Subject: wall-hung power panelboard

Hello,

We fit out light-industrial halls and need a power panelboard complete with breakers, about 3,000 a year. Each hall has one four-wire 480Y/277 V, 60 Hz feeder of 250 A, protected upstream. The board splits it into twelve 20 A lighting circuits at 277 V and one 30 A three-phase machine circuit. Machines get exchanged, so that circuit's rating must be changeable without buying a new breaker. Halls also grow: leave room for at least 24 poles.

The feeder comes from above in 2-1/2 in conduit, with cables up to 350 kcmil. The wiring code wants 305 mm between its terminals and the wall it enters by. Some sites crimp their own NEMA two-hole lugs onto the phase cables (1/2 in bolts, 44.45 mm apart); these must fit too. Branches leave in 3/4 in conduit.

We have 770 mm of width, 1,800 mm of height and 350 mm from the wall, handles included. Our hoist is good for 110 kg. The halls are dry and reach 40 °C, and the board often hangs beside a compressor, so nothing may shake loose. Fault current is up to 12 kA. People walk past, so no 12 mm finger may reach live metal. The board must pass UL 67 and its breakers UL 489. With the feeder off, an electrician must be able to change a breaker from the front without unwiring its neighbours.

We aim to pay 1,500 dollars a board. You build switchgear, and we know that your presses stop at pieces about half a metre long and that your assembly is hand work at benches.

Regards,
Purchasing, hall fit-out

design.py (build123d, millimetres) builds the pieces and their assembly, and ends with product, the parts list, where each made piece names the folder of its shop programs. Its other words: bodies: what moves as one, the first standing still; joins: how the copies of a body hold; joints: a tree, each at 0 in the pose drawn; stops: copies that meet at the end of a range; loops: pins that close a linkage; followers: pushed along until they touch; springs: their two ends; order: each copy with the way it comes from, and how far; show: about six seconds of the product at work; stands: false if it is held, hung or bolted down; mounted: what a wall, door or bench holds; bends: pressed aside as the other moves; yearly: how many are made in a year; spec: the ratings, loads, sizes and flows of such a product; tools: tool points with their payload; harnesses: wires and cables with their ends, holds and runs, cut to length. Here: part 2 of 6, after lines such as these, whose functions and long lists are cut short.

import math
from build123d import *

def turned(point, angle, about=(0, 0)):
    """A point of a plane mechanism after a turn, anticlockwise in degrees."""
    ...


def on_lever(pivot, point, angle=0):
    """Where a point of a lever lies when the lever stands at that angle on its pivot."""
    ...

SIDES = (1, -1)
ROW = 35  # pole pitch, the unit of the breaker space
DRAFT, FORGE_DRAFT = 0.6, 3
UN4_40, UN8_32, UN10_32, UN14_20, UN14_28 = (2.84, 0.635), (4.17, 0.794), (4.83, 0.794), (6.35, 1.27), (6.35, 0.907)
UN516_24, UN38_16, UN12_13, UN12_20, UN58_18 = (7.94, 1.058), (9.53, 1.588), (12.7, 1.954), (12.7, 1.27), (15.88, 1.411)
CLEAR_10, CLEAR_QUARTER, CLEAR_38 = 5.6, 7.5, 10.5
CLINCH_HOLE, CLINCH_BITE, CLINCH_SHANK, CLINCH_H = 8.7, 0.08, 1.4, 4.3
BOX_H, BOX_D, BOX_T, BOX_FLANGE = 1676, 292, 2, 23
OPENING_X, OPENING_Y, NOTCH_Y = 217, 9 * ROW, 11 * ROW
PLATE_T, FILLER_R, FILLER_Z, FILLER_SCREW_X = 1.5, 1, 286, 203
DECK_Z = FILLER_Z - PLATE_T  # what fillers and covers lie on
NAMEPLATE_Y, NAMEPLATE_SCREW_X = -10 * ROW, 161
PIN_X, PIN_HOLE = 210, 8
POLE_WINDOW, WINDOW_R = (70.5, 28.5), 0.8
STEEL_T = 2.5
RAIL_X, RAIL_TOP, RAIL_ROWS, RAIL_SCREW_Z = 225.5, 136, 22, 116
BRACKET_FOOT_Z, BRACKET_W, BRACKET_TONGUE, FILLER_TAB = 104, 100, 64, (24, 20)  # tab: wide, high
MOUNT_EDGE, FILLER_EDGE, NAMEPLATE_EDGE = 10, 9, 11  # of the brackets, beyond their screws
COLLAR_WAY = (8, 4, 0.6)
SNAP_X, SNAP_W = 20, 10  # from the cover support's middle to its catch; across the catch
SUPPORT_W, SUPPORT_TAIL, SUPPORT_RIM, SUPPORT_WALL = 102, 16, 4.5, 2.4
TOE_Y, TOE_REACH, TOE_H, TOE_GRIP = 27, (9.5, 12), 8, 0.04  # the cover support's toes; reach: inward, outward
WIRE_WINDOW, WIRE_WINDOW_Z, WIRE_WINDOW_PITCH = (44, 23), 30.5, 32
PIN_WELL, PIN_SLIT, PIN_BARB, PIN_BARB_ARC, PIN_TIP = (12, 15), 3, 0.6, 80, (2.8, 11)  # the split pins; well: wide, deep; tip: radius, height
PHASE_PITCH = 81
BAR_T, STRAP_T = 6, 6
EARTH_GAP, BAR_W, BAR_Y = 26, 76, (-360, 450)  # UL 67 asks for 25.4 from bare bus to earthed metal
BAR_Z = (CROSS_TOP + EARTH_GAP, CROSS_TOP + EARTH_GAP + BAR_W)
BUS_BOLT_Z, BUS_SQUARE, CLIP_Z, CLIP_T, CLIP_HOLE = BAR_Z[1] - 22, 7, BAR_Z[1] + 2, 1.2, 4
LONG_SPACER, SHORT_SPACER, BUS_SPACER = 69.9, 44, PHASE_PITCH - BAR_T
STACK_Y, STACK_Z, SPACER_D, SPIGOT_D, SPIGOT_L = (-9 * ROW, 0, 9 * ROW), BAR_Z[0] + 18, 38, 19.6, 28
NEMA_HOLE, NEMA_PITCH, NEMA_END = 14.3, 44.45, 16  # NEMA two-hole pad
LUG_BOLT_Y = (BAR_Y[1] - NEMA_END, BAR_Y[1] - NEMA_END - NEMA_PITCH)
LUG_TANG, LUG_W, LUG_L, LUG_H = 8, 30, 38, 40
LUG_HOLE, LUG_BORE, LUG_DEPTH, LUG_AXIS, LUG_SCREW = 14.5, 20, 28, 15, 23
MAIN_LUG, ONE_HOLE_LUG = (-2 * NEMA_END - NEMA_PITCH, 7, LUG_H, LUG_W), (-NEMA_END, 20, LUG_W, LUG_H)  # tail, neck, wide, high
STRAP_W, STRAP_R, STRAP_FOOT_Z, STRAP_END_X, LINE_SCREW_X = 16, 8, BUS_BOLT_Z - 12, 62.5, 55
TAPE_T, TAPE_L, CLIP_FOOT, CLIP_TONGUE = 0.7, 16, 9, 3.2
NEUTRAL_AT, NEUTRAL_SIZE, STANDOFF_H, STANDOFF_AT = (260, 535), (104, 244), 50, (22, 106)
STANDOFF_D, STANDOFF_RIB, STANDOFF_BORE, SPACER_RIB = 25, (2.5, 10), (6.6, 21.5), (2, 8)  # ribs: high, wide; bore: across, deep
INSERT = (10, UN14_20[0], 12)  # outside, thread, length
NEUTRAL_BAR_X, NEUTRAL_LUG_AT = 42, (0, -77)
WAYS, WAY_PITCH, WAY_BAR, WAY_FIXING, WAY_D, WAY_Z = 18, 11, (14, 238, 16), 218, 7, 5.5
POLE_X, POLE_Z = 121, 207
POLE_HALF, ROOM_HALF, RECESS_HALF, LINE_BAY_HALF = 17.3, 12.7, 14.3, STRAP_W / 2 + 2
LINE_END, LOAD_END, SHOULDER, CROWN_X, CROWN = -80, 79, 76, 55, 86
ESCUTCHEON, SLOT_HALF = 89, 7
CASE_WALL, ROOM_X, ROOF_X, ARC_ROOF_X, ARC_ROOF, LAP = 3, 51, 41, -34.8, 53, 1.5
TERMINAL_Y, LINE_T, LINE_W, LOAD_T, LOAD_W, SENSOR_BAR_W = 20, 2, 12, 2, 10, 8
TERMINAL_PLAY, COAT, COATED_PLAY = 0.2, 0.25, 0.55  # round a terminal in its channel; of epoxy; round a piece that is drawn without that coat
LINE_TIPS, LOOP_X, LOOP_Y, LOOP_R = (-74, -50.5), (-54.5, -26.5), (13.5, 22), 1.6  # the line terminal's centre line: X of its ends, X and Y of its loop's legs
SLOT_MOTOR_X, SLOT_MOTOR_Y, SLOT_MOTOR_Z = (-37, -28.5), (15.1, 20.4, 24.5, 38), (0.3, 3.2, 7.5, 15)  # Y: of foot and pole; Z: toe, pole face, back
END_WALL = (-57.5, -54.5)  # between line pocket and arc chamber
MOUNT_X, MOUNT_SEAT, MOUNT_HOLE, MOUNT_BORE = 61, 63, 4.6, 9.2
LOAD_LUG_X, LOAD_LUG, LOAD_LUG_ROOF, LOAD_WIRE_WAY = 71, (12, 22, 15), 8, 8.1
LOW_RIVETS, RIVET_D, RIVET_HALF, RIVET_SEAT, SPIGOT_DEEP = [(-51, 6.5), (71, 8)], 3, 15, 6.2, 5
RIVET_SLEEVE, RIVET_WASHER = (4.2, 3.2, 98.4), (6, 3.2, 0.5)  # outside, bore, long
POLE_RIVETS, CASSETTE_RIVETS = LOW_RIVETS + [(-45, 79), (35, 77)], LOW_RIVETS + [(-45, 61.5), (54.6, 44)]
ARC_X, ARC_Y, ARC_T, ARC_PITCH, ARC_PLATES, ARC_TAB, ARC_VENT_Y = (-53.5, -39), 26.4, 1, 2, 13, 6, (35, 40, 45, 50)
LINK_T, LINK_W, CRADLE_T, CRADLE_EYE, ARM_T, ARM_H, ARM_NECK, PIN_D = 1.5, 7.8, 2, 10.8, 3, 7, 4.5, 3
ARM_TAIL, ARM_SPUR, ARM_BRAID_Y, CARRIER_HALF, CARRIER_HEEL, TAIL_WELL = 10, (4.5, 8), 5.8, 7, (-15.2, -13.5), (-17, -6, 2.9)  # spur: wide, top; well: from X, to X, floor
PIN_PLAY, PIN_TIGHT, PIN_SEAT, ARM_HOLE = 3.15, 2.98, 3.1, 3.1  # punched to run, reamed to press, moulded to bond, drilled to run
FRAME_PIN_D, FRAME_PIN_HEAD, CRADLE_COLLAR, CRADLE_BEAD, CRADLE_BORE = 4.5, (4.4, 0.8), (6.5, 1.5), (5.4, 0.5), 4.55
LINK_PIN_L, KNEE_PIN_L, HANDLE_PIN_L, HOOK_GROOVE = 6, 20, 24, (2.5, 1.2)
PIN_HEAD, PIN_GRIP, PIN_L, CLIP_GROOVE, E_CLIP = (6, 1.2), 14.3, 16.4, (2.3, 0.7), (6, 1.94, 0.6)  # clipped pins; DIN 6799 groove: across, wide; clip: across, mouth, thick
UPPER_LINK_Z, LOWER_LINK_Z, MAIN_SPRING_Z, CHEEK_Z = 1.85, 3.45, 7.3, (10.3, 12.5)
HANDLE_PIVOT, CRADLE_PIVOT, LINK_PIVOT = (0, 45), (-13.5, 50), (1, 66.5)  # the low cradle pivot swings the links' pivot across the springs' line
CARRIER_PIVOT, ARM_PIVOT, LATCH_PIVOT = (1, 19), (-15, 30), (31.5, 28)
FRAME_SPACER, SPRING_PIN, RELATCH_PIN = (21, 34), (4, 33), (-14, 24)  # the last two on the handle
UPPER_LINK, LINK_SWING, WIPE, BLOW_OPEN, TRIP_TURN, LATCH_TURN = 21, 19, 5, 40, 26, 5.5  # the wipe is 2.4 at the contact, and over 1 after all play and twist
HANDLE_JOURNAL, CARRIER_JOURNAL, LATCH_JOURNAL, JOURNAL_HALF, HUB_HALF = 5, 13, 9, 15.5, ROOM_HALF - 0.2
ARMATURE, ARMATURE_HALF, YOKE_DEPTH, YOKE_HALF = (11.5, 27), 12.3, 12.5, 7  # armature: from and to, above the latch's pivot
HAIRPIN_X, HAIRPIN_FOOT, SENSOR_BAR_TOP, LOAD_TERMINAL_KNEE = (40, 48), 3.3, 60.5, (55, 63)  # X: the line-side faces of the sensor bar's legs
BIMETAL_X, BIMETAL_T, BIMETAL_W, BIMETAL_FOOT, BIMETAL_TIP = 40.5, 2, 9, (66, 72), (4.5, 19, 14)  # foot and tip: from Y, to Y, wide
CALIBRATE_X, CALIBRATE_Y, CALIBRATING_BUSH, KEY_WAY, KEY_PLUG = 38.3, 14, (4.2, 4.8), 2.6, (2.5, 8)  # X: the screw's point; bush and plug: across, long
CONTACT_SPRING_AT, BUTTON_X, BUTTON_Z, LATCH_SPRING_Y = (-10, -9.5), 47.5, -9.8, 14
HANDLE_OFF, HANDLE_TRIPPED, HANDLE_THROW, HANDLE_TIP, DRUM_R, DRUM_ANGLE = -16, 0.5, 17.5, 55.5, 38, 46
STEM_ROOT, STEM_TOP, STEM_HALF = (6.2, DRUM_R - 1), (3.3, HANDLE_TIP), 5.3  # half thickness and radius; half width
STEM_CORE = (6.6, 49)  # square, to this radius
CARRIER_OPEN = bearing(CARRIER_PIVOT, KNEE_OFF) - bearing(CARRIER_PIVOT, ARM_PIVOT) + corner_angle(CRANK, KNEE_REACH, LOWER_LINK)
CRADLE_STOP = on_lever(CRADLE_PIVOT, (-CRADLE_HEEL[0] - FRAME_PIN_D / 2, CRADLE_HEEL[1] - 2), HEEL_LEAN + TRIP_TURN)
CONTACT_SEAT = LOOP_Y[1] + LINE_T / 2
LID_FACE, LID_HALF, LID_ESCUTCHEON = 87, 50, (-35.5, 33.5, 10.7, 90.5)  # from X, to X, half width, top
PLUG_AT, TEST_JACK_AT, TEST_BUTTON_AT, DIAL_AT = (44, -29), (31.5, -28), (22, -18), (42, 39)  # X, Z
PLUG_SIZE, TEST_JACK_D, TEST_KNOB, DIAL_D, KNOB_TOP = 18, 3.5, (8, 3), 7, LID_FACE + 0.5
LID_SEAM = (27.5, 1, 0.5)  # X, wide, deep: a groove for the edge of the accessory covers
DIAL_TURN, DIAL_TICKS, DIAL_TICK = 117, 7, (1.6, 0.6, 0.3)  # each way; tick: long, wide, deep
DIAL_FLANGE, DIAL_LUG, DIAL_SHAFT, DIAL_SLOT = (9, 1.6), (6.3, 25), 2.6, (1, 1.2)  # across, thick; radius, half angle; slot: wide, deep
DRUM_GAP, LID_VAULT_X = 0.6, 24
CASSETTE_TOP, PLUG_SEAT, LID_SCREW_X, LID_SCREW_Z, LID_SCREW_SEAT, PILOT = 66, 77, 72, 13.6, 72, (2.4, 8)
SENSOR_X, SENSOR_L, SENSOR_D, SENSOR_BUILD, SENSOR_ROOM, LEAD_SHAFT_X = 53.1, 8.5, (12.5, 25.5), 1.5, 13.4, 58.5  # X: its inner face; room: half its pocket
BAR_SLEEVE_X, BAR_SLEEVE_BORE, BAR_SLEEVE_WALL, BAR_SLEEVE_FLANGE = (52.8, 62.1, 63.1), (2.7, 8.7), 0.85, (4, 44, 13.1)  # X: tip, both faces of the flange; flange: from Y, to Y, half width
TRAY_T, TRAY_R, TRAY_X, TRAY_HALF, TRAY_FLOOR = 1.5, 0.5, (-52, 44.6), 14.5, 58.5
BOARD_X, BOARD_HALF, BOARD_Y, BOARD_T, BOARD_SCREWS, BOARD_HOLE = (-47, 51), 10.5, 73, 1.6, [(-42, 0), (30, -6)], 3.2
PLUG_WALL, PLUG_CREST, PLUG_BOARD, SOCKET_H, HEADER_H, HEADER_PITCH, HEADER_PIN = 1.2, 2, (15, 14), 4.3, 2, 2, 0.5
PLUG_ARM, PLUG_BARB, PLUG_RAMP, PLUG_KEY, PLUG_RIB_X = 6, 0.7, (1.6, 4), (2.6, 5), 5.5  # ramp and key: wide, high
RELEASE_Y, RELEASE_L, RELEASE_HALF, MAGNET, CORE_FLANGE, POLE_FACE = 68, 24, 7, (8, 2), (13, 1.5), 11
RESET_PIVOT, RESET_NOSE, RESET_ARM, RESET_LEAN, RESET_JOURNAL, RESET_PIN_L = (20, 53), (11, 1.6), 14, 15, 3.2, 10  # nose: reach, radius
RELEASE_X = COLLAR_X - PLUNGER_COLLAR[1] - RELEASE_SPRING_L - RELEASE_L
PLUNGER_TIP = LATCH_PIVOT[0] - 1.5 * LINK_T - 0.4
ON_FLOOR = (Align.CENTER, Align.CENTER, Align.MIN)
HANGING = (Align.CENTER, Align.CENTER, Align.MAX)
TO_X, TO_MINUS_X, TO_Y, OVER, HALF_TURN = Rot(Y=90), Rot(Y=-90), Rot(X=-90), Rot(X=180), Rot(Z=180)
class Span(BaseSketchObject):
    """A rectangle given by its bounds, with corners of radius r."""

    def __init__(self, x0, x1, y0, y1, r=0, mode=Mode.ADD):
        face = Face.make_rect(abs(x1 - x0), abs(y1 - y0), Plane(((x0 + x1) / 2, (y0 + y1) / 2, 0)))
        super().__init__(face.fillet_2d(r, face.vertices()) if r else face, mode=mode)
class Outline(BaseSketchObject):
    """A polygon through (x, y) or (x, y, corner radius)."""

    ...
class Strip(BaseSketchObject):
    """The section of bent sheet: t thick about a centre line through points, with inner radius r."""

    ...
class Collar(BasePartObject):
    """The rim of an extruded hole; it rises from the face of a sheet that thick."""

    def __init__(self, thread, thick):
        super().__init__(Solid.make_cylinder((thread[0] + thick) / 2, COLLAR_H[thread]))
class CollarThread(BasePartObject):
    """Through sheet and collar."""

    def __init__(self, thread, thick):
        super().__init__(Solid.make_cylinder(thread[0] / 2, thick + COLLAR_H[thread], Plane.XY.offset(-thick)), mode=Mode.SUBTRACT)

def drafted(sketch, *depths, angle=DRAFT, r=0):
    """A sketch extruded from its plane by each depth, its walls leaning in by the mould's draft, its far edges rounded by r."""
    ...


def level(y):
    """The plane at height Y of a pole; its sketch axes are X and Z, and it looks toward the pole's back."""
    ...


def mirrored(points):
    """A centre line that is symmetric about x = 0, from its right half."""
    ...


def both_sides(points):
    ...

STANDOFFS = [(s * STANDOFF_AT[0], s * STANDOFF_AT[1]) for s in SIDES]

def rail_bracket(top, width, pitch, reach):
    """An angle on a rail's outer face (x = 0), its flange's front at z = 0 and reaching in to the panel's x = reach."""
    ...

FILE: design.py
def make_nameplate_bracket():
    """Tapped for a filler too: below a new group of breakers, a second pair holds the two-row filler."""
    with BuildPart() as bracket:
        add(rail_bracket(DECK_Z, ROW + 2 * NAMEPLATE_EDGE, ROW, NAMEPLATE_SCREW_X - NAMEPLATE_EDGE))
        with Locations([Pos(FILLER_SCREW_X - RAIL_X, s * ROW / 2, -STEEL_T) * OVER for s in SIDES]):
            Collar(UN10_32, STEEL_T)
            CollarThread(UN10_32, STEEL_T)
        with Locations([(NAMEPLATE_SCREW_X - RAIL_X, s * ROW / 2) for s in SIDES]):
            Hole(CLINCH_HOLE / 2)
    return bracket.part


def split_pin():
    """Two long prongs, each with a square barb that is narrow enough to pass the hole when they are squeezed; the cover's underside is z = 0."""
    catch, shank, barb = PLATE_T + 0.1, PIN_HOLE / 2 - 0.1, PIN_HOLE / 2 + PIN_BARB
    with BuildPart() as pin:
        with BuildSketch(Plane.XY.offset(catch)):
            Circle(shank)
            with PolarLocations(0, 2):
                Outline((0, 0), *mirrored([turned((0, PIN_HOLE), -PIN_BARB_ARC / 2)]))
        extrude(amount=PIN_TIP[1])
        with BuildSketch(Plane.XZ):
            Outline((0, 0), (barb, 0), (barb, catch + 1.4), PIN_TIP, (0, PIN_TIP[1]))
        revolve(axis=Axis.Z, mode=Mode.INTERSECT)
        with Locations((0, 0, catch)):
            Cylinder(shank, catch + PIN_WELL[1] + 1, align=HANGING)
        with BuildSketch(Plane.YZ, mode=Mode.PRIVATE) as slit:
            Span(-PIN_SLIT / 2, PIN_SLIT / 2, 0.7 - PIN_WELL[1], 2 * PIN_TIP[1], 1.2)
        add(drafted(slit, PIN_HOLE, -PIN_HOLE, angle=-DRAFT), mode=Mode.SUBTRACT)
    return pin.part


def make_cover_support():
    """A ribbed frame with three wire windows. It slides on the bracket's flange (z = 0) and snaps; two split pins hold the cover.
    Ribs in the slot press the flange against two long toes, which keep it upright."""
    top, under, slot = DECK_Z - POLE_Z, -STEEL_T - 0.2, BRACKET_TONGUE / 2 + 0.2
    with BuildPart() as support:
        with BuildSketch(Plane.YZ, mode=Mode.PRIVATE) as frame:
            Span(-SUPPORT_W / 2, SUPPORT_W / 2, -SUPPORT_TAIL, top, 3.6)
            with Locations(both_sides([(ROW, top)])):
                RectangleRounded(PIN_WELL[0], 2 * PIN_WELL[1], 1, mode=Mode.SUBTRACT)
            with Locations((0, WIRE_WINDOW_Z)), GridLocations(WIRE_WINDOW_PITCH, 0, 3, 1):
                SlotOverall(*WIRE_WINDOW, rotation=90, mode=Mode.SUBTRACT)
            Span(-slot, slot, under, 0, mode=Mode.SUBTRACT)
            with Locations(both_sides([(ROW / 2, under)])):  # the bracket's collars pass here
                RectangleRounded(*COLLAR_WAY, mode=Mode.SUBTRACT)
        add(drafted(frame, SUPPORT_RIM, -SUPPORT_RIM))
        for s in SIDES:
            with BuildSketch(Plane.YZ.offset(s * SUPPORT_RIM), mode=Mode.PRIVATE) as coring:
                add(frame.sketch_local)
                offset(amount=-SUPPORT_WALL)
                fillet(coring.vertices().group_by(Axis.Y)[-1].sort_by(Axis.X)[1:-1], 1.2)
            add(drafted(coring, -s * (SUPPORT_RIM - SUPPORT_WALL / 2), r=0.8), mode=Mode.SUBTRACT)
        for s, reach in zip((-1, 1), TOE_REACH):
            for y in (TOE_Y, -TOE_Y):
                for x, wide, high in ((0, SUPPORT_WALL, TOE_H), (s * reach, SUPPORT_WALL - 0.4, SUPPORT_WALL)):
                    with BuildSketch(Plane.YZ.offset(x)):
                        Span(y - wide / 2, y + wide / 2, 0, high)
                loft(ruled=True)
        with BuildSketch(Plane.XZ, mode=Mode.PRIVATE) as rib:
            Outline(*mirrored([(1, TOE_GRIP - STEEL_T), (SUPPORT_RIM - 0.5, under - 0.3)]))
        with GridLocations(0, 2 * TOE_Y, 1, 2):
            add(extrude(rib.sketch, amount=0.6, both=True, mode=Mode.PRIVATE))
        with BuildSketch(Plane.XZ):  # snap tab
            Outline((0, under), (4 - SNAP_X, under + 0.17), (0.8 - SNAP_X, under + 1), (-SNAP_X, under + 1), (-SNAP_X, under - 1.6), (0, under - 2))
        extrude(amount=SNAP_W / 2, both=True)
        with Locations([(0, s * ROW, top) for s in SIDES]):
            add(split_pin())
        fillet(support.edges(Select.NEW), 0.5)
    return support.part


# ---------------------------------------------------------------- bus, neutral and ground

STRAP_TOP = POLE_Z + TERMINAL_Y
NEUTRAL_Z = BOX_T + STANDOFF_H + BAR_T


def strap_line(knees, head_x):
    """A strap's centre line (x, z): up from its bar, by way of its knees, to the line terminal of a right-hand pole."""
    top = STRAP_TOP - STRAP_T / 2
    return [(knees[0][0], STRAP_FOOT_Z), *knees, (head_x, top), (STRAP_END_X, top)]


OUTER_STRAP = strap_line([(STRAP_T / 2 + PHASE_PITCH, CLIP_Z + 14)], 23)
INNER_STRAP = strap_line([(STRAP_T / 2 - PHASE_PITCH, CLIP_Z + 14), (35, CLIP_Z + 48)], 35)
CENTRE_STRAP = strap_line([(STRAP_T / 2, CLIP_Z + 10)], 38)


def make_phase_bar():
    """On edge; its strap side is x = 0. The top end is a NEMA two-hole pad."""
    with BuildPart() as bar:
        with BuildSketch(Plane.YZ):
            Span(*BAR_Y, *BAR_Z, 3)
            with Locations((0, BUS_BOLT_Z)), GridLocations(ROW, 0, 2 * OPENING_Y // ROW, 1):
                Rectangle(BUS_SQUARE, BUS_SQUARE, mode=Mode.SUBTRACT)
            with Locations([(y, STACK_Z) for y in STACK_Y]):
                Circle(SPIGOT_D / 2 + 0.2, mode=Mode.SUBTRACT)
            with Locations([(y, BUS_BOLT_Z) for y in LUG_BOLT_Y]):
                Circle(NEMA_HOLE / 2, mode=Mode.SUBTRACT)
        extrude(amount=-BAR_T)
    return bar.part


def spacer(length, socket, spigot):
    """A round insulator along z with a rib at its parting. Each spigot passes a bar and nests in the next socket."""
    lean, r, bore, mid = math.tan(math.radians(DRAFT)), SPACER_D / 2, CLEAR_38 / 2, length / 2
    end, nest = length + SPIGOT_L * spigot, SPIGOT_L - BAR_T + 1
    crest, root = r + SPACER_RIB[0], mid - SPACER_RIB[1] / 2
    lower = [(r - mid * lean, 0), (r, root), (crest - 0.2, root + 0.5)]
    outside = [*lower, (crest, mid), *((x, length - z) for x, z in reversed(lower))]
    nose = [(SPIGOT_D / 2, length), (SPIGOT_D / 2 - SPIGOT_L * lean, end)] if spigot else []
    mouth = [(bore + (end / 2 - nest) * lean, nest), (SPIGOT_D / 2 + 0.15 - nest * lean, nest), (SPIGOT_D / 2 + 0.15, 0)] if socket else [(bore + end / 2 * lean, 0)]
    with BuildPart() as insulator:
        with BuildSketch(Plane.XZ):
            Outline(*outside, *nose, (bore + end / 2 * lean, end), (bore, end / 2), *mouth)
        revolve(axis=Axis.Z)
    return insulator.part


def make_short_spacer():
    return spacer(SHORT_SPACER, socket=False, spigot=True)


def make_bus_spacer():
    return spacer(BUS_SPACER, socket=True, spigot=True)


def make_long_spacer():
    return spacer(LONG_SPACER, socket=True, spigot=False)


def strap(line):
    foot_x, top = line[0][0], line[-1][1]
    with BuildPart() as bar:
        with BuildSketch(Plane.XZ):
            Strip(line, STRAP_T, STRAP_R)
        extrude(amount=STRAP_W / 2, both=True)
        with BuildSketch(Plane.YZ.offset(foot_x)):
            with Locations((0, BUS_BOLT_Z)):
                Rectangle(BUS_SQUARE, BUS_SQUARE)
            with Locations((0, CLIP_Z)):
                Circle(CLIP_HOLE / 2)
        extrude(amount=STRAP_T / 2, both=True, mode=Mode.SUBTRACT)
        with Locations((LINE_SCREW_X, 0, top)):
            Hole(UN10_32[0] / 2, STRAP_T / 2)
    return bar.part


def make_outer_strap():
    return strap(OUTER_STRAP)


def make_inner_strap():
    return strap(INNER_STRAP)


def make_centre_strap():
    return strap(CENTRE_STRAP)


def make_antiturn_clip():
    """On the bolt's square neck; its tongue passes over the bar's edge into both straps."""
    top, tip = CLIP_Z - BUS_BOLT_Z, BAR_T + 2 * STRAP_T + 3
    with BuildPart() as clip:
        with BuildSketch(Plane.XZ):
            Strip([(-CLIP_T / 2, -CLIP_FOOT), (-CLIP_T / 2, top), (tip, top)], CLIP_T)
        extrude(amount=STRAP_W / 2, both=True)
        fillet(clip.edges().filter_by(Axis.X).group_by(Axis.Z)[0], 5)
        with BuildSketch(Plane.XY.offset(top)):
            for s in SIDES:
                Span(BAR_T - 1, tip + 2, s * CLIP_TONGUE / 2, s * STRAP_W, 0.8)
        extrude(amount=CLIP_T, both=True, mode=Mode.SUBTRACT)
        with BuildSketch(Plane.YZ):
            Rectangle(BUS_SQUARE, BUS_SQUARE)
        extrude(amount=-CLIP_T, mode=Mode.SUBTRACT)
    return clip.part


def lug_forging(tail, neck, wide, high):
    """A tang from y = tail and a barrel from y = neck, on the contact face z = 0."""
    with BuildPart() as forging:
        with BuildSketch(mode=Mode.PRIVATE) as foot:
            Span(-wide / 2, wide / 2, tail, neck + LUG_L, 5)
        add(drafted(foot, high, angle=FORGE_DRAFT))
        lean = (high - LUG_TANG) * math.tan(math.radians(FORGE_DRAFT))
        with BuildSketch(Plane.YZ):
            Outline((tail, 0), (tail, LUG_TANG), (neck, LUG_TANG, 3), (neck + lean, high, 3), (neck + LUG_L, high), (neck + LUG_L, 0))
        extrude(amount=wide, both=True, mode=Mode.INTERSECT)
    return forging.part


def make_main_lug():
    """For 6 AWG to 350 kcmil, with a NEMA two-hole tang; the origin is at the bar's end."""
    _, neck, wide, high = MAIN_LUG
    with BuildPart() as lug:
        add(lug_forging(*MAIN_LUG))
        with Locations([(0, y - BAR_Y[1]) for y in LUG_BOLT_Y]):
            Hole(LUG_HOLE / 2)
        with Locations(level(neck + LUG_L) * Pos(wide / 2 - LUG_AXIS, high / 2)):
            Hole(LUG_BORE / 2, LUG_DEPTH)
        with Locations(Plane.ZY.offset(wide / 2) * Pos(high / 2, neck + LUG_SCREW)):
            Hole(UN58_18[0] / 2, wide - LUG_AXIS)
    return lug.part


def make_neutral_lug():
    """The same barrel upright on a one-hole tang; the origin is under the hole."""
    _, neck, _, high = ONE_HOLE_LUG
    with BuildPart() as lug:
        add(lug_forging(*ONE_HOLE_LUG))
        Hole(LUG_HOLE / 2)
        with Locations(level(neck + LUG_L) * Pos(0, LUG_AXIS)):
            Hole(LUG_BORE / 2, LUG_DEPTH)
        with Locations((0, neck + LUG_SCREW, high)):
            Hole(UN58_18[0] / 2, high - LUG_AXIS)
    return lug.part


def make_neutral_plate():
    with BuildPart() as plate:
        with BuildSketch():
            RectangleRounded(*NEUTRAL_SIZE, 4)
        extrude(amount=-BAR_T)
        with Locations(STANDOFFS):
            Hole(CLEAR_QUARTER / 2)
        with GridLocations(2 * NEUTRAL_BAR_X, WAY_FIXING, 2, 2):
            Hole(CLEAR_QUARTER / 2)
        with Locations(NEUTRAL_LUG_AT):
            Hole(NEMA_HOLE / 2)
    return plate.part


def make_standoff():
    """Moulded over a brass insert at each end."""
    seat, deep, bore, floor = INSERT[0] / 2, INSERT[2], STANDOFF_BORE[0] / 2, STANDOFF_BORE[1]
    body, rib, root = STANDOFF_D / 2, STANDOFF_D / 2 + STANDOFF_RIB[0], (STANDOFF_H - STANDOFF_RIB[1]) / 2
    with BuildPart() as standoff:
        with BuildSketch(Plane.XZ):
            lower = [(0, floor), (bore - 0.2, floor), (bore, deep), (seat, deep), (seat, 0), (body - 0.5, 0), (body, root), (rib, root + 1)]
            Outline(*lower, (rib + 0.3, STANDOFF_H / 2), *((r, STANDOFF_H - z) for r, z in reversed(lower)))
        revolve(axis=Axis.Z)
    return standoff.part


def make_terminal_bar():
    """Ways for 14 to 4 AWG, each under a set screw. Two bars give each of the 36 poles a neutral way, and two an earth way."""
    with BuildPart() as bar:
        Box(*WAY_BAR, align=ON_FLOOR)
        with Locations(Plane.YZ * Pos(0, WAY_Z)), GridLocations(WAY_PITCH, 0, WAYS, 1):
            Hole(WAY_D / 2)
        with Locations((0, 0, WAY_BAR[2])), GridLocations(0, WAY_PITCH, 1, WAYS):
            Hole(UN14_28[0] / 2, WAY_BAR[2] - WAY_Z)
        with GridLocations(0, WAY_FIXING, 1, 2):
            Hole(WAY_D / 2)
    return bar.part


def make_strap_tape():
    """Insulating tape wound over an unused strap end and folded shut."""
    with BuildPart() as tape:
        with BuildSketch(Plane.YZ.offset(TAPE_T)):
            RectangleRounded(STRAP_W + 2 * TAPE_T, STRAP_T + 2 * TAPE_T, TAPE_T)
        extrude(amount=-TAPE_L - TAPE_T)
        with BuildSketch(Plane.YZ):
            Rectangle(STRAP_W, STRAP_T)
        extrude(amount=-TAPE_L, mode=Mode.SUBTRACT)
    return tape.part


# ---------------------------------------------------------------- breaker cases

FRAME_OUTLINE = [(-29.5, 50, 3), (-29.5, 62, 3), (8, 50, 3), (39, 34, 3), (39, 20.5, 6), (27, 20.5, 3), (-8, 39, 3)]
ARC_CHEEK = (END_WALL[1] + 0.4, ARC_X[1], ARC_Y - 1.2, ARC_ROOF - 0.4)
LOAD_LUG_Y = TERMINAL_Y - 3
LUG_SEAT_X = (LOAD_LUG_X - LOAD_LUG[0] / 2 - 0.15, LOAD_LUG_X + LOAD_LUG[0] / 2 + 0.15)
LOAD_BAY_X = (ROOM_X + CASE_WALL, LUG_SEAT_X[0] - CASE_WALL)
BUTTON_HALF, BUTTON_LUG, BUTTON_GUIDE, SLOT_VEE, SLOT_PLAY = (2, 2.6), 3.2, (34, 52), 1, 0.15
ON_STRAP, IN_LUG, ON_BIMETAL = TERMINAL_Y + LINE_T / 2, (LOAD_LUG_X + 5.5, TERMINAL_Y + LOAD_T / 2), BIMETAL_X + BIMETAL_T + LOAD_T / 2
LINE_PATH = [(LINE_TIPS[0], ON_STRAP), (LOOP_X[0], ON_STRAP), (LOOP_X[0], LOOP_Y[0]), (LOOP_X[1], LOOP_Y[0]), (LOOP_X[1], LOOP_Y[1]), (LINE_TIPS[1], LOOP_Y[1])]
LOAD_PATH = [(ON_BIMETAL, BIMETAL_FOOT[1]), (ON_BIMETAL, LOAD_TERMINAL_KNEE[1]), LOAD_TERMINAL_KNEE, (LOAD_TERMINAL_KNEE[0], IN_LUG[1]), IN_LUG]


def slot_end(y):
    """Where the handle's stem stands at height y when it is thrown right over."""
    (x0, y0), (x1, y1) = (on_lever(HANDLE_PIVOT, p, -HANDLE_THROW) for p in (STEM_ROOT, STEM_TOP))
    return x0 + (x1 - x0) * (y - y0) / (y1 - y0) + 0.05


def button_slot(play=0):
    """The slot in a cassette's roof, with a V groove in each end."""
    x0, x1, y, half = BUTTON_X - BUTTON_HALF[0] - 0.3 + play, ROOM_X - play, CASSETTE_TOP - CASE_WALL / 2, CASE_WALL / 2 - 0.2
    return [(x0, y - half), (x1, y - half), (x1 + SLOT_VEE, y), (x1, y + half), (x0, y + half), (x0 - SLOT_VEE, y)]


def case_body(side, cassette):
    """The outside of half a pole, parted at Z = 0: the base (side -1) or the cover (side 1)."""
    top, half = (CASSETTE_TOP, ROW / 2) if cassette else (SHOULDER, POLE_HALF)  # cassettes are riveted face to face
    with BuildPart() as body:
        with BuildSketch(mode=Mode.PRIVATE) as shell:
            Span(LINE_END, LOAD_END, 0, top, 1.5)
            if not cassette:
                Span(-CROWN_X, CROWN_X, top - 5, CROWN, 1.5)
        add(drafted(shell, side * half))
        if not cassette:
            with BuildSketch(mode=Mode.PRIVATE) as escutcheon:
                Span(0.6 - POLE_WINDOW[0] / 2, POLE_WINDOW[0] / 2 - 0.6, top, ESCUTCHEON, 0.6)
            add(drafted(escutcheon, side * (POLE_WINDOW[1] / 2 - 0.6)))
        rim = top - CASE_WALL - PILOT[1] * cassette
        for depth, x0, x1, spans in ((4, LINE_END + CASE_WALL, END_WALL[0] - 1, [(CASE_WALL, TERMINAL_Y), (TERMINAL_Y + CASE_WALL, rim)]),
                                     (9, MOUNT_X + 7, LOAD_END - CASE_WALL, [(LOAD_LUG_Y + LOAD_LUG[1] + CASE_WALL, rim)])):
            with BuildSketch(Plane.XY.offset(side * half), mode=Mode.PRIVATE) as panels:  # sunk between ribs beside the terminals
                for span in spans:
                    Span(x0, x1, *span, 2)
            add(drafted(panels, -side * depth, angle=2), mode=Mode.SUBTRACT)
        with BuildSketch(Plane.XY.offset(side * (RIVET_HALF - RIVET_WASHER[2] * cassette))):
            with Locations(CASSETTE_RIVETS if cassette else POLE_RIVETS):
                Circle(RIVET_SEAT / 2)
        extrude(amount=side * CASE_WALL, mode=Mode.SUBTRACT)
        for y, d in ((-1, MOUNT_HOLE), (MOUNT_SEAT, MOUNT_BORE)):  # half of a mounting hole, shared with the next pole
            with BuildSketch(level(y)):
                with Locations((MOUNT_X, side * ROW / 2)):
                    Circle(d / 2)
            extrude(amount=-CROWN, mode=Mode.SUBTRACT)
    return body.part


def case_hollowed(side, cassette):
    """With the room for mechanism and arc chute, whose floor stops the open carrier"""
    top = CASSETTE_TOP if cassette else SHOULDER
    heel = [on_lever(CARRIER_PIVOT, (CARRIER_HEEL[0], CARRIER_HEEL[1] + up), CARRIER_OPEN) for up in (5.5, -1)]
    floor, step, leg, datum = CONTACT_SEAT - 0.1, SLOT_MOTOR_X[1], HAIRPIN_X[0] - COAT, BIMETAL_X - 0.06
    with BuildPart() as case:
        add(case_body(side, cassette))
        with BuildSketch(mode=Mode.PRIVATE) as room:
            if cassette:
                roof = [(ROOM_X, top - CASE_WALL), (ROOF_X, top - CASE_WALL, 1), (ROOF_X, top + 5), (ARC_ROOF_X, top + 5)]
            else:
                foot = BIMETAL_FOOT[0] + 1
                roof = [(ROOM_X, CROWN - CASE_WALL), (datum, CROWN - CASE_WALL, 1.5), (datum, foot), (datum - 3.5, foot, 1), (datum - 3.5, 70, 1), (-25, 70), (ARC_ROOF_X, 61)]
            Outline((END_WALL[1], floor), (step, floor), (step, heel[0][1]), *heel,
                    (heel[1][0], CASE_WALL), (ROOM_X, CASE_WALL), *roof, (ARC_ROOF_X, ARC_ROOF), (END_WALL[1], ARC_ROOF))
        add(drafted(room, side * ROOM_HALF), mode=Mode.SUBTRACT)
        if cassette or side > 0:
            with BuildSketch(Plane.XY.offset(side * ROOM_HALF), mode=Mode.PRIVATE) as posts:
                if cassette:  # a fault drives the sensor bar's legs apart
                    for span in ((CASE_WALL - 1, CASE_WALL + 2), (TERMINAL_Y - 5, TERMINAL_Y), (SENSOR_BAR_TOP - 5, SENSOR_BAR_TOP)):
                        Span(leg - 3, leg, *span)
                else:  # behind the bimetal's foot
                    Span(ON_BIMETAL + LOAD_T / 2 + 0.1, BUTTON_X, *BIMETAL_FOOT)
            add(drafted(posts, -side * ROOM_HALF))
        if not cassette:
            with BuildSketch(mode=Mode.PRIVATE) as vault:
                with Locations(HANDLE_PIVOT):
                    Circle(DRUM_R + DRUM_GAP)
                Span(-45, 45, 59, CROWN, mode=Mode.INTERSECT)
                Outline((-52, ARC_ROOF + 5, 1.5), (-40, ARC_ROOF + 5, 1.5), (-34, 70, 3), (-21, CROWN - CASE_WALL, 1), (-40, CROWN - CASE_WALL, 1.5), (-40, 73, 3), (-52, 73, 1.5))
            add(drafted(vault, side * ROOM_HALF), mode=Mode.SUBTRACT)
            with BuildSketch(mode=Mode.PRIVATE) as slot:
                Outline(*mirrored([(slot_end(SHOULDER), SHOULDER), (slot_end(ESCUTCHEON - 1), ESCUTCHEON - 1), (slot_end(ESCUTCHEON) + 2, ESCUTCHEON + 1)]))
            add(drafted(slot, side * SLOT_HALF), mode=Mode.SUBTRACT)
    return case.part


def case_pockets(side, cassette):
    """Seats, vents and coring, each as (depth, bounds)"""
    top, motor = CASSETTE_TOP if cassette else SHOULDER, (SLOT_MOTOR_X[0] - COATED_PLAY, SLOT_MOTOR_X[1] + COATED_PLAY)
    pockets = [(LINE_BAY_HALF, (LINE_END - 2, END_WALL[0], -2, top + 2)),  # strap and line screw
               (SLOT_MOTOR_Z[3] + COAT + TERMINAL_PLAY, (*motor, SLOT_MOTOR_Y[0] - COATED_PLAY, SLOT_MOTOR_Y[3] + COATED_PLAY)), (LINE_W / 2 + 0.1, (motor[0] + 1, LOOP_X[1], *LOOP_Y, 1)),  # slot motor
               *((8, (END_WALL[0] - 1, END_WALL[1] + 1, y, y + 2)) for y in ARC_VENT_Y),  # arc vents
               (ROOM_HALF, (-45, -22.5, CASE_WALL, LOOP_Y[0] - 4, 1.5)),  # coring
               (LOAD_LUG[2] / 2 + 0.1, (*LUG_SEAT_X, LOAD_LUG_Y - 0.1, LOAD_LUG_Y + LOAD_LUG[1] + 0.1)),
               (5, (LOAD_LUG_X - 5, LOAD_LUG_X + 5, LOAD_LUG_Y + 5, top + 2)),  # way to the lug's screw
               (LOAD_WIRE_WAY / 2, (LOAD_LUG_X, LOAD_END + 2, TERMINAL_Y + 1, TERMINAL_Y + 11))]  # wire entry
    if cassette:
        axis, groove = IN_LUG[1], (LOAD_BAY_X[1], BAR_SLEEVE_X[2] + 0.25)
        pockets += [(SENSOR_BAR_W / 2 + COATED_PLAY, (ROOM_X - 1, LUG_SEAT_X[0] + 1, TERMINAL_Y - COATED_PLAY, TERMINAL_Y + LOAD_T + COATED_PLAY + COAT)),  # sensor bar
                    (SENSOR_ROOM, (SENSOR_X - COATED_PLAY, groove[1], axis - SENSOR_ROOM, axis + SENSOR_ROOM)),  # sensor
                    (SENSOR_ROOM, (*groove, BAR_SLEEVE_FLANGE[0] - 0.3, BAR_SLEEVE_FLANGE[1] + 0.3)),  # the flange of its sleeve
                    (10, (LEAD_SHAFT_X, groove[1], axis, BAR_SLEEVE_FLANGE[1] + 0.3)), (10, (LEAD_SHAFT_X, LOAD_BAY_X[1], axis, top - 8)),  # the shaft for its leads
                    (10, (*LOAD_BAY_X, CASSETTE_RIVETS[3][1] + 5, top + 2, 1))]
    else:
        leg, knee = LOAD_TERMINAL_KNEE
        behind = (leg + 3.5, LUG_SEAT_X[0] - 2.3)
        pockets += [(ROOM_HALF, (*LOAD_BAY_X, CASE_WALL, TERMINAL_Y - CASE_WALL, 1.5)), (ROOM_HALF, (*behind, TERMINAL_Y + LOAD_T + CASE_WALL, MOUNT_SEAT - CASE_WALL, 1.5)),
                    (10, (*LOAD_BAY_X, knee + 4, top - CASE_WALL, 1.5)), (10.5, (22, 30, 80, CROWN, 1.5))]  # coring
    if side < 0:
        pockets += [(ROOM_HALF - 0.1, (BUTTON_X - BUTTON_HALF[0] - 0.3, BUTTON_X + (BUTTON_LUG if cassette else BUTTON_HALF[0]) + 0.3, top - 5, CROWN + 2))]
    return pockets


def channel(path, thick, r, depth):
    """For a bent terminal, a little longer than its centre line."""
    last, end = (Vector(p) for p in path[-2:])
    with BuildSketch(mode=Mode.PRIVATE) as groove:
        Strip([*path[:-1], end + (end - last).normalized() * 2 * TERMINAL_PLAY], thick + 2 * TERMINAL_PLAY, r - TERMINAL_PLAY)
    return drafted(groove, depth)


def case_half(side, cassette):
    """Half a pole as it is moulded, with its seats, bearings and spigots"""
    wall = Plane.XY.offset(side * ROOM_HALF)
    with BuildPart() as case:
        add(case_hollowed(side, cassette))
        for depth, bounds in case_pockets(side, cassette):
            with BuildSketch(mode=Mode.PRIVATE) as pocket:
                Span(*bounds)
            add(drafted(pocket, side * depth), mode=Mode.SUBTRACT)
        add(channel(LINE_PATH, LINE_T, LOOP_R, side * (LINE_W / 2 + 0.1)), mode=Mode.SUBTRACT)
        if not cassette:
            add(channel([(ROOM_X - 1, LOAD_TERMINAL_KNEE[1]), *LOAD_PATH[2:-1], (LOAD_LUG_X, IN_LUG[1])], LOAD_T, LOAD_T, side * (LOAD_W / 2 + 0.1)), mode=Mode.SUBTRACT)
        if cassette and side < 0:
            with BuildSketch(mode=Mode.PRIVATE) as grooves:
                Outline(*button_slot())
            add(drafted(grooves, 0.1 - ROOM_HALF), mode=Mode.SUBTRACT)
        with BuildSketch(wall):  # seats of the frame plate, the arc cheek and the magnet yoke
            Outline(*FRAME_OUTLINE)
            Span(*ARC_CHEEK, 1)
            offset(amount=0.12)
            with Locations(Pos(*LATCH_PIVOT) * Rot(Z=-LATCH_TURN)):
                Span(LINK_T / 2, 1.5 * LINK_T + 0.15, ARMATURE[0] - 0.1, ARMATURE[1] + 0.1)
        extrude(amount=side * (RECESS_HALF - ROOM_HALF), mode=Mode.SUBTRACT)
        with BuildSketch(wall):
            for pivot, d in ((CARRIER_PIVOT, CARRIER_JOURNAL), (LATCH_PIVOT, LATCH_JOURNAL)):
                with Locations(pivot):
                    Circle(d / 2 + 0.1)
        extrude(amount=side * ((ROW / 2 if cassette else JOURNAL_HALF + 0.2) - ROOM_HALF), mode=Mode.SUBTRACT)
        if cassette:
            with BuildSketch(wall), Locations(RESET_PIVOT):
                Circle(RESET_JOURNAL / 2 + 0.1)
            extrude(amount=side * (JOURNAL_HALF + 0.2 - ROOM_HALF), mode=Mode.SUBTRACT)
        if side < 0:
            with BuildSketch(wall, mode=Mode.PRIVATE) as ribs:  # latch spring seat and button guide
                Span(BUTTON_X - 4.3, ROOM_X + 0.5, CASE_WALL - 1, LATCH_SPRING_Y + 4)
                Span(BUTTON_X - 4.3, ROOM_X + 0.5, *BUTTON_GUIDE)
                Span(BUTTON_X - 2.2, BUTTON_X + 2.2, LATCH_SPRING_Y, 60, mode=Mode.SUBTRACT)
            add(drafted(ribs, 2 * BUTTON_HALF[1]))
        with BuildSketch(wall):  # room for the heads of the frame pins
            with Locations(CRADLE_STOP, FRAME_SPACER):
                Circle(FRAME_PIN_HEAD[0] / 2 + 0.3)
        extrude(amount=side * (LINK_T + FRAME_PIN_HEAD[1] + 0.3), mode=Mode.SUBTRACT)
        play = 0 if side > 0 else 0.1
        with BuildSketch():  # the cover's lips shut the seam against arc gas
            Span(-43 - play, MOUNT_X - 1 + play, CASE_WALL - LAP - play, CASE_WALL + play)
            Span(END_WALL[1] - play, -40 + play, ARC_ROOF - play, ARC_ROOF + LAP + play)
        extrude(amount=-LAP - 2 * play, mode=Mode.ADD if side > 0 else Mode.SUBTRACT)
        bore = RIVET_SLEEVE[0] + 0.15 if cassette else RIVET_D + 0.1
        with BuildSketch(mode=Mode.PRIVATE) as spigots:  # they locate the halves, and keep a single pole's bare rivets 9 along the seam from what is live
            with Locations(LOW_RIVETS if cassette else POLE_RIVETS):
                Circle(bore / 2 + LAP + play)
        add(drafted(spigots, -SPIGOT_DEEP - 2 * play), mode=Mode.ADD if side > 0 else Mode.SUBTRACT)
        if not cassette:  # way for the calibrating key
            with BuildSketch(Plane.YZ.offset(LOAD_END)), Locations((CALIBRATE_Y, 0)):
                Circle(KEY_WAY / 2)
            extrude(amount=ROOM_X - 1 - LOAD_END, mode=Mode.SUBTRACT)
        with BuildSketch(Plane.XY.offset(side * RIVET_HALF), mode=Mode.PRIVATE) as holes:
            with Locations(CASSETTE_RIVETS if cassette else POLE_RIVETS):
                Circle(bore / 2)
        add(drafted(holes, -side * (RIVET_HALF + SPIGOT_DEEP), angle=-DRAFT), mode=Mode.SUBTRACT)
    return case.part


def make_pole_base():
    return case_half(-1, cassette=False)


def make_pole_cover():
    return case_half(1, cassette=False)


def make_slot_blank():
    """Shuts the button's slot against arc gas in the two cassettes that have no button"""
    with BuildPart() as blank:
        with BuildSketch(Plane.XY.offset(-SLOT_PLAY)):
            Outline(*button_slot(SLOT_PLAY))
        extrude(amount=3 * SLOT_PLAY - ROOM_HALF)
    return blank.part


def cassette_half(side):
    with BuildPart() as half:
        add(case_half(side, cassette=True))
        with Locations([level(CASSETTE_TOP) * Pos(s * LID_SCREW_X, side * LID_SCREW_Z) for s in SIDES]):
            Hole(PILOT[0] / 2, PILOT[1])
    return half.part


def make_cassette_base():
    return cassette_half(-1)


def make_cassette_cover():
    return cassette_half(1)


LID_CEILING = LID_FACE - CASE_WALL

LID_SCREWS = [(sx * LID_SCREW_X, sz * (ROW + LID_SCREW_Z)) for sx in SIDES for sz in SIDES]


def lid_body():
    """The outside of the three-pole breaker's lid, with the handle's slot, the rating plug's well, the dial's ticks and the seats of its screws."""
    half = 1.5 * ROW
    x0, x1, nose, top = LID_ESCUTCHEON
    with BuildPart() as body:
        for y0, y1, bounds in ((CASSETTE_TOP, SHOULDER, (LINE_END, LOAD_END, -half, half)), (SHOULDER, LID_FACE, (-CROWN_X, CROWN_X, -LID_HALF, LID_HALF)), (LID_FACE, top, (x0, x1, -nose, nose))):
            with BuildSketch(level(y0), mode=Mode.PRIVATE) as step:
                Span(*bounds, 1.5)
            add(drafted(step, y0 - y1))
        for y, width in ((SHOULDER, SLOT_HALF - 0.3), (top, SLOT_HALF)):
            with BuildSketch(level(y)):
                Span(-slot_end(y), slot_end(y), -width, width)
        loft(ruled=True, mode=Mode.SUBTRACT)
        with BuildSketch(level(PLUG_SEAT), mode=Mode.PRIVATE) as well:
            with Locations(PLUG_AT):
                RectangleRounded(PLUG_SIZE + 0.15, PLUG_SIZE + 0.15, 1.5)
                Rectangle(PLUG_RAMP[0] + 0.4, PLUG_SIZE + 2 * PLUG_BARB + 0.4)  # ways for the plug's puller
        add(drafted(well, PLUG_SEAT - LID_FACE, angle=-DRAFT), mode=Mode.SUBTRACT)
        with BuildSketch(level(PLUG_SEAT), mode=Mode.PRIVATE) as key, Locations(PLUG_AT):  # stops a turned plug before its pins meet the socket
            Span(PLUG_SIZE / 2 - 1, PLUG_SIZE / 2 + 1, -PLUG_KEY[0] / 2, PLUG_KEY[0] / 2, 0.4)
        add(drafted(key, -PLUG_KEY[1]))
        with BuildSketch(level(LID_SCREW_SEAT), mode=Mode.PRIVATE) as notches:
            with GridLocations(2 * LID_SCREW_X, 2 * (ROW + LID_SCREW_Z + 3), 2, 2):
                SlotCenterToCenter(6, 6.6, rotation=90)
        add(drafted(notches, LID_SCREW_SEAT - SHOULDER, angle=-DRAFT), mode=Mode.SUBTRACT)
        with BuildSketch(level(LID_FACE)), Locations((LID_SEAM[0], 0)):
            for s in SIDES:
                Span(-LID_SEAM[1] / 2, LID_SEAM[1] / 2, s * nose, s * half)
        extrude(amount=LID_SEAM[2], mode=Mode.SUBTRACT)
        with BuildSketch(level(LID_FACE)), Locations(DIAL_AT):
            with PolarLocations(DIAL_D / 2 + DIAL_TICK[0], DIAL_TICKS, -90 - DIAL_TURN, 2 * DIAL_TURN, endpoint=True):
                Rectangle(*DIAL_TICK[:2])
        extrude(amount=DIAL_TICK[2], mode=Mode.SUBTRACT)
    return body.part


def lid_vault(half):
    """Hugs the handle's drum, so that the drum shuts the slot against arc gas wherever the handle stands"""
    with BuildPart() as vault:
        with BuildSketch(level(LID_CEILING + 1), mode=Mode.PRIVATE) as plan:
            Span(-LID_VAULT_X, LID_VAULT_X, -half, half)
        add(drafted(plan, LID_CEILING - CASSETTE_TOP))
        with Locations(HANDLE_PIVOT):
            Cylinder(DRUM_R + DRUM_GAP, 2 * half, mode=Mode.SUBTRACT)
    return vault.part


def make_breaker_lid():
    """A walled room over the mechanism."""
    inner, outer, low = ROOM_HALF + 0.3, LID_HALF - CASE_WALL, SHOULDER - CASE_WALL
    with BuildPart() as lid:
        add(lid_body())
        with BuildSketch(level(CASSETTE_TOP), mode=Mode.PRIVATE) as rooms:
            Span(BOARD_X[0] - 1.5, BOARD_X[1] + 1, -outer, outer, 1.5)
            Span(-CROWN_X, ROOF_X + CASE_WALL, -inner - CASE_WALL, inner + CASE_WALL, 4.5, mode=Mode.SUBTRACT)
            Span(CASE_WALL - CROWN_X, ROOF_X, -inner, inner, 1.5)
        add(drafted(rooms, CASSETTE_TOP - LID_CEILING), mode=Mode.SUBTRACT)
        add(lid_vault(inner + 1))
        with BuildSketch(level(CASSETTE_TOP), mode=Mode.PRIVATE) as shoulders:
            Span(BOARD_X[1], ROOM_X + CASE_WALL, -ROW, ROW)
            with GridLocations(0, ROW, 1, 3):  # over the sensors' shafts
                Span(ROOM_X - 2, MOUNT_X + 1, -9.5, 9.5, 1.5)
            with GridLocations(0, ROW, 1, 2):  # coring
                Span(LINE_END + CASE_WALL, -CROWN_X, -7.5, 7.5, 2)
                Span(MOUNT_X + 7.5, LOAD_END - CASE_WALL, -10, 10, 2)
        add(drafted(shoulders, CASSETTE_TOP - low), mode=Mode.SUBTRACT)
        with BuildSketch(level(CASSETTE_TOP)):  # seats of the trays' rims
            with GridLocations(0, 2 * ROW, 1, 2):
                Span(TRAY_X[0] - 0.2, TRAY_X[1] + 0.2, -TRAY_HALF - 0.2, TRAY_HALF + 0.2, 1)
        extrude(amount=-TRAY_T, mode=Mode.SUBTRACT)
        with BuildSketch(level(LID_CEILING), mode=Mode.PRIVATE) as keepers:  # over the release's legs
            with Locations((RELEASE_X + RELEASE_L / 2, ROW)), GridLocations(RELEASE_L - LINK_T, 0, 2, 1):
                RectangleRounded(2.4, 10, 0.8)
        add(drafted(keepers, LID_CEILING - RELEASE_Y - RELEASE_HALF - 0.05))
        with BuildSketch(level(LID_CEILING), mode=Mode.PRIVATE) as tongue, Locations((0, ROW)):  # shuts the hood's notch over the plunger's rod
            Span(PLUNGER_TIP - CASE_WALL, PLUNGER_TIP, -ROD_NOTCH, ROD_NOTCH, 0.4)
        add(drafted(tongue, LID_CEILING - RELEASE_Y - ROD_NOTCH))
        with BuildSketch(level(LID_CEILING)), Locations(DIAL_AT):  # ends the dial's turn both ways
            x, z = turned((0, -DIAL_LUG[0] - 0.5), DIAL_TURN + DIAL_LUG[1])
            Outline((0, 0), *mirrored([(x, outer + 1 - DIAL_AT[1]), (x, z)]))
            Circle(DIAL_FLANGE[0] / 2 + 0.3, mode=Mode.SUBTRACT)
        extrude(amount=DIAL_FLANGE[1] + 0.4)
        arm = PLUG_ARM / 2 + 1
        for y, reach, spans in ((PLUG_SEAT - 1.6, -1, [(-8, -arm), (arm, 8.5)]), (PLUG_SEAT + PLUG_CREST + 0.1, 0, [(-arm - 0.5, arm + 0.5)])):
            with BuildSketch(level(LID_CEILING), mode=Mode.PRIVATE) as guides:  # the plug's seats, and the edges that its barbs catch
                with Locations(PLUG_AT):
                    for s in SIDES:
                        for span in spans:
                            Span(*span, s * (PLUG_SIZE / 2 + reach), s * (PLUG_SIZE / 2 + 2.5))
            add(drafted(guides, LID_CEILING - y))
        add(lid_body(), mode=Mode.INTERSECT)
        with BuildSketch(level(SHOULDER), mode=Mode.PRIVATE) as ways:  # to line, lug and mounting screws
            for x, d, count in ((LINE_SCREW_X - POLE_X, 14, 3), (LOAD_LUG_X, 9, 3), (MOUNT_X, MOUNT_BORE + 0.2, 2)):
                with Locations((x, 0)), GridLocations(0, ROW, 1, count):
                    Circle(d / 2)
        add(drafted(ways, SHOULDER - CASSETTE_TOP, angle=-DRAFT), mode=Mode.SUBTRACT)
        with BuildSketch(level(LID_SCREW_SEAT), mode=Mode.PRIVATE) as holes:
            with Locations(LID_SCREWS):
                Circle(3.2 / 2)
        add(drafted(holes, LID_SCREW_SEAT - CASSETTE_TOP, angle=-DRAFT), mode=Mode.SUBTRACT)
        with BuildSketch(level(LID_FACE)):
            for at, d in ((TEST_JACK_AT, TEST_JACK_D), (DIAL_AT, DIAL_D + 0.3)):
                with Locations(at):
                    Circle(d / 2)
            with Locations(TEST_BUTTON_AT):
                RectangleRounded(TEST_KNOB[0] + 0.4, TEST_KNOB[1] + 0.4, 0.3)
        extrude(amount=CASE_WALL, mode=Mode.SUBTRACT)
    return lid.part


# ---------------------------------------------------------------- toggle mechanism

def make_frame_plate():
    with BuildPart() as plate:
        with BuildSketch():
            Outline(*FRAME_OUTLINE)
            for at, d in ((HANDLE_PIVOT, HANDLE_JOURNAL + 0.2), (LATCH_PIVOT, LATCH_JOURNAL + 0.2), (CRADLE_PIVOT, PIN_PLAY), (CRADLE_STOP, PIN_D + 0.1), (FRAME_SPACER, PIN_D + 0.1)):
                with Locations(at):
                    Circle(d / 2, mode=Mode.SUBTRACT)
        extrude(amount=LINK_T / 2, both=True)
    return plate.part


def shouldered_pin(shoulder, end):
    """Both ends are stepped down to pass the frame plates."""
    r, body = PIN_D / 2, FRAME_PIN_D / 2
    with BuildPart() as pin:
        with BuildSketch(Plane.XZ):
            upper = [(body, shoulder - 0.2), (body - 0.2, shoulder), (r, shoulder), (r, end - 0.15), (r - 0.15, end), (0, end)]
            Outline(*upper, *((x, -z) for x, z in reversed(upper)))
        revolve(axis=Axis.Z)
    return pin.part


def make_frame_pin():
    """Spaces the frame plates, and is riveted over both."""
    d, high = FRAME_PIN_HEAD
    with BuildPart() as pin:
        add(shouldered_pin(ROOM_HALF, ROOM_HALF + LINK_T + high))
        with Locations([(0, 0, s * (ROOM_HALF + LINK_T + high / 2)) for s in SIDES]):
            Cylinder(d / 2, high)
        rims = pin.edges().group_by(Axis.Z)
        fillet(rims[0] + rims[-1], high / 2)
    return pin.part


def collared_pin():
    d, thick = CRADLE_COLLAR
    with BuildPart() as pin:
        add(shouldered_pin(ROOM_HALF - 0.1, ROOM_HALF + LINK_T))
        with Locations((0, 0, CRADLE_T / 2)):
            Cylinder(d / 2, thick, align=ON_FLOOR)
        chamfer(pin.edges().filter_by(GeomType.CIRCLE).group_by(SortBy.RADIUS)[-1], 0.3)
    return pin.part


def make_cradle_pin():
    """Turns in the frame plates. A staked bead holds the cradle square against the collar."""
    d, high = CRADLE_BEAD
    with BuildPart() as pin:
        add(collared_pin())
        with Locations((0, 0, -CRADLE_T / 2)):
            Cone(FRAME_PIN_D / 2, d / 2, high, align=HANGING)
    return pin.part


def hook_pin(length, grooved=True):
    """The hooks of the main springs lie in its two grooves."""
    with BuildPart() as pin:
        Cylinder(PIN_D / 2, length)
        chamfer(pin.edges().filter_by(GeomType.CIRCLE), 0.3)
        if grooved:
            with BuildSketch(Plane.XZ):
                with Locations([(PIN_D / 2, s * MAIN_SPRING_Z) for s in SIDES]):
                    Rectangle(PIN_D - HOOK_GROOVE[0], HOOK_GROOVE[1])
            revolve(axis=Axis.Z, mode=Mode.SUBTRACT)
    return pin.part


def make_handle_pin():
    return hook_pin(HANDLE_PIN_L)


def make_knee_pin():
    return hook_pin(KNEE_PIN_L)


def clipped_pin(grooved=True):
    """Headed, with a groove for an E-clip; the origin is under its head."""
    (head, high), (root, wide) = PIN_HEAD, CLIP_GROOVE
    with BuildPart() as pin:
        Cylinder(head / 2, high, align=ON_FLOOR)
        Cylinder(PIN_D / 2, PIN_L, align=HANGING)
        rims = pin.edges().group_by(Axis.Z)
        chamfer(rims[0] + rims[-1], 0.3)
        if grooved:
            with BuildSketch(Plane.XZ):
                Span(root / 2, PIN_D, -PIN_GRIP - wide, -PIN_GRIP)
            revolve(axis=Axis.Z, mode=Mode.SUBTRACT)
    return pin.part


def make_arm_pin():
    """The contact arm and the links turn on it; its head and its clip lie outside the carrier's cheeks."""
    return clipped_pin()


def make_tappet():
    """The bimetal's screw pushes the trip lever through it. When the lever has ended its swing, it gives way, so that a hot bimetal takes no set."""
    return clipped_pin()


def make_handle():
    """Stem, the drum that keeps the slot shut, and two cheeks with trunnions, which carry the springs' pin and the pin that resets the cradle; the origin is its pivot."""
    inner, outer = CHEEK_Z
    with BuildPart() as handle:
        with BuildSketch():
            Outline((-5, -5, 4), (5, -5, 4), (11, DRUM_R), (RELATCH_PIN[0] - 5.5, DRUM_R), (RELATCH_PIN[0] - 5, RELATCH_PIN[1] - 2, 3), (-7.5, 11, 4))
            Circle(DRUM_R - 1, mode=Mode.INTERSECT)
        extrude(amount=outer, both=True)
        with BuildSketch(Plane.YZ):
            Outline((-6, -inner - 0.4), (DRUM_R, -inner), (DRUM_R, inner), (-6, inner + 0.4))
        extrude(amount=DRUM_R, both=True, mode=Mode.SUBTRACT)
        with BuildSketch():
            Circle(DRUM_R)
            Circle(DRUM_R - 2, mode=Mode.SUBTRACT)
            Outline((0, 0), *(turned((0, 2 * DRUM_R), s * DRUM_ANGLE) for s in SIDES), mode=Mode.INTERSECT)
        extrude(amount=outer, both=True)
        for (thick, radius), width in ((STEM_ROOT, STEM_HALF + 0.7), (STEM_TOP, STEM_HALF)):
            with BuildSketch(level(radius)):
                Span(-thick, thick, -width, width, 0.8)
        loft(ruled=True)
        chamfer(handle.faces().sort_by(Axis.Y)[-1].edges(), 0.5)
        with BuildSketch(level(DRUM_R - 3), mode=Mode.PRIVATE) as coring:
            RectangleRounded(STEM_CORE[0], STEM_CORE[0], 2)
        add(drafted(coring, DRUM_R - 3 - STEM_CORE[1], angle=6), mode=Mode.SUBTRACT)
        for s in SIDES:
            with BuildSketch(Plane.XY.offset(s * outer)):
                Circle(HANDLE_JOURNAL / 2)
            extrude(amount=s * (ROOM_HALF + LINK_T - 0.1 - outer))
        with Locations(SPRING_PIN, RELATCH_PIN):
            Hole(PIN_SEAT / 2)
    return handle.part
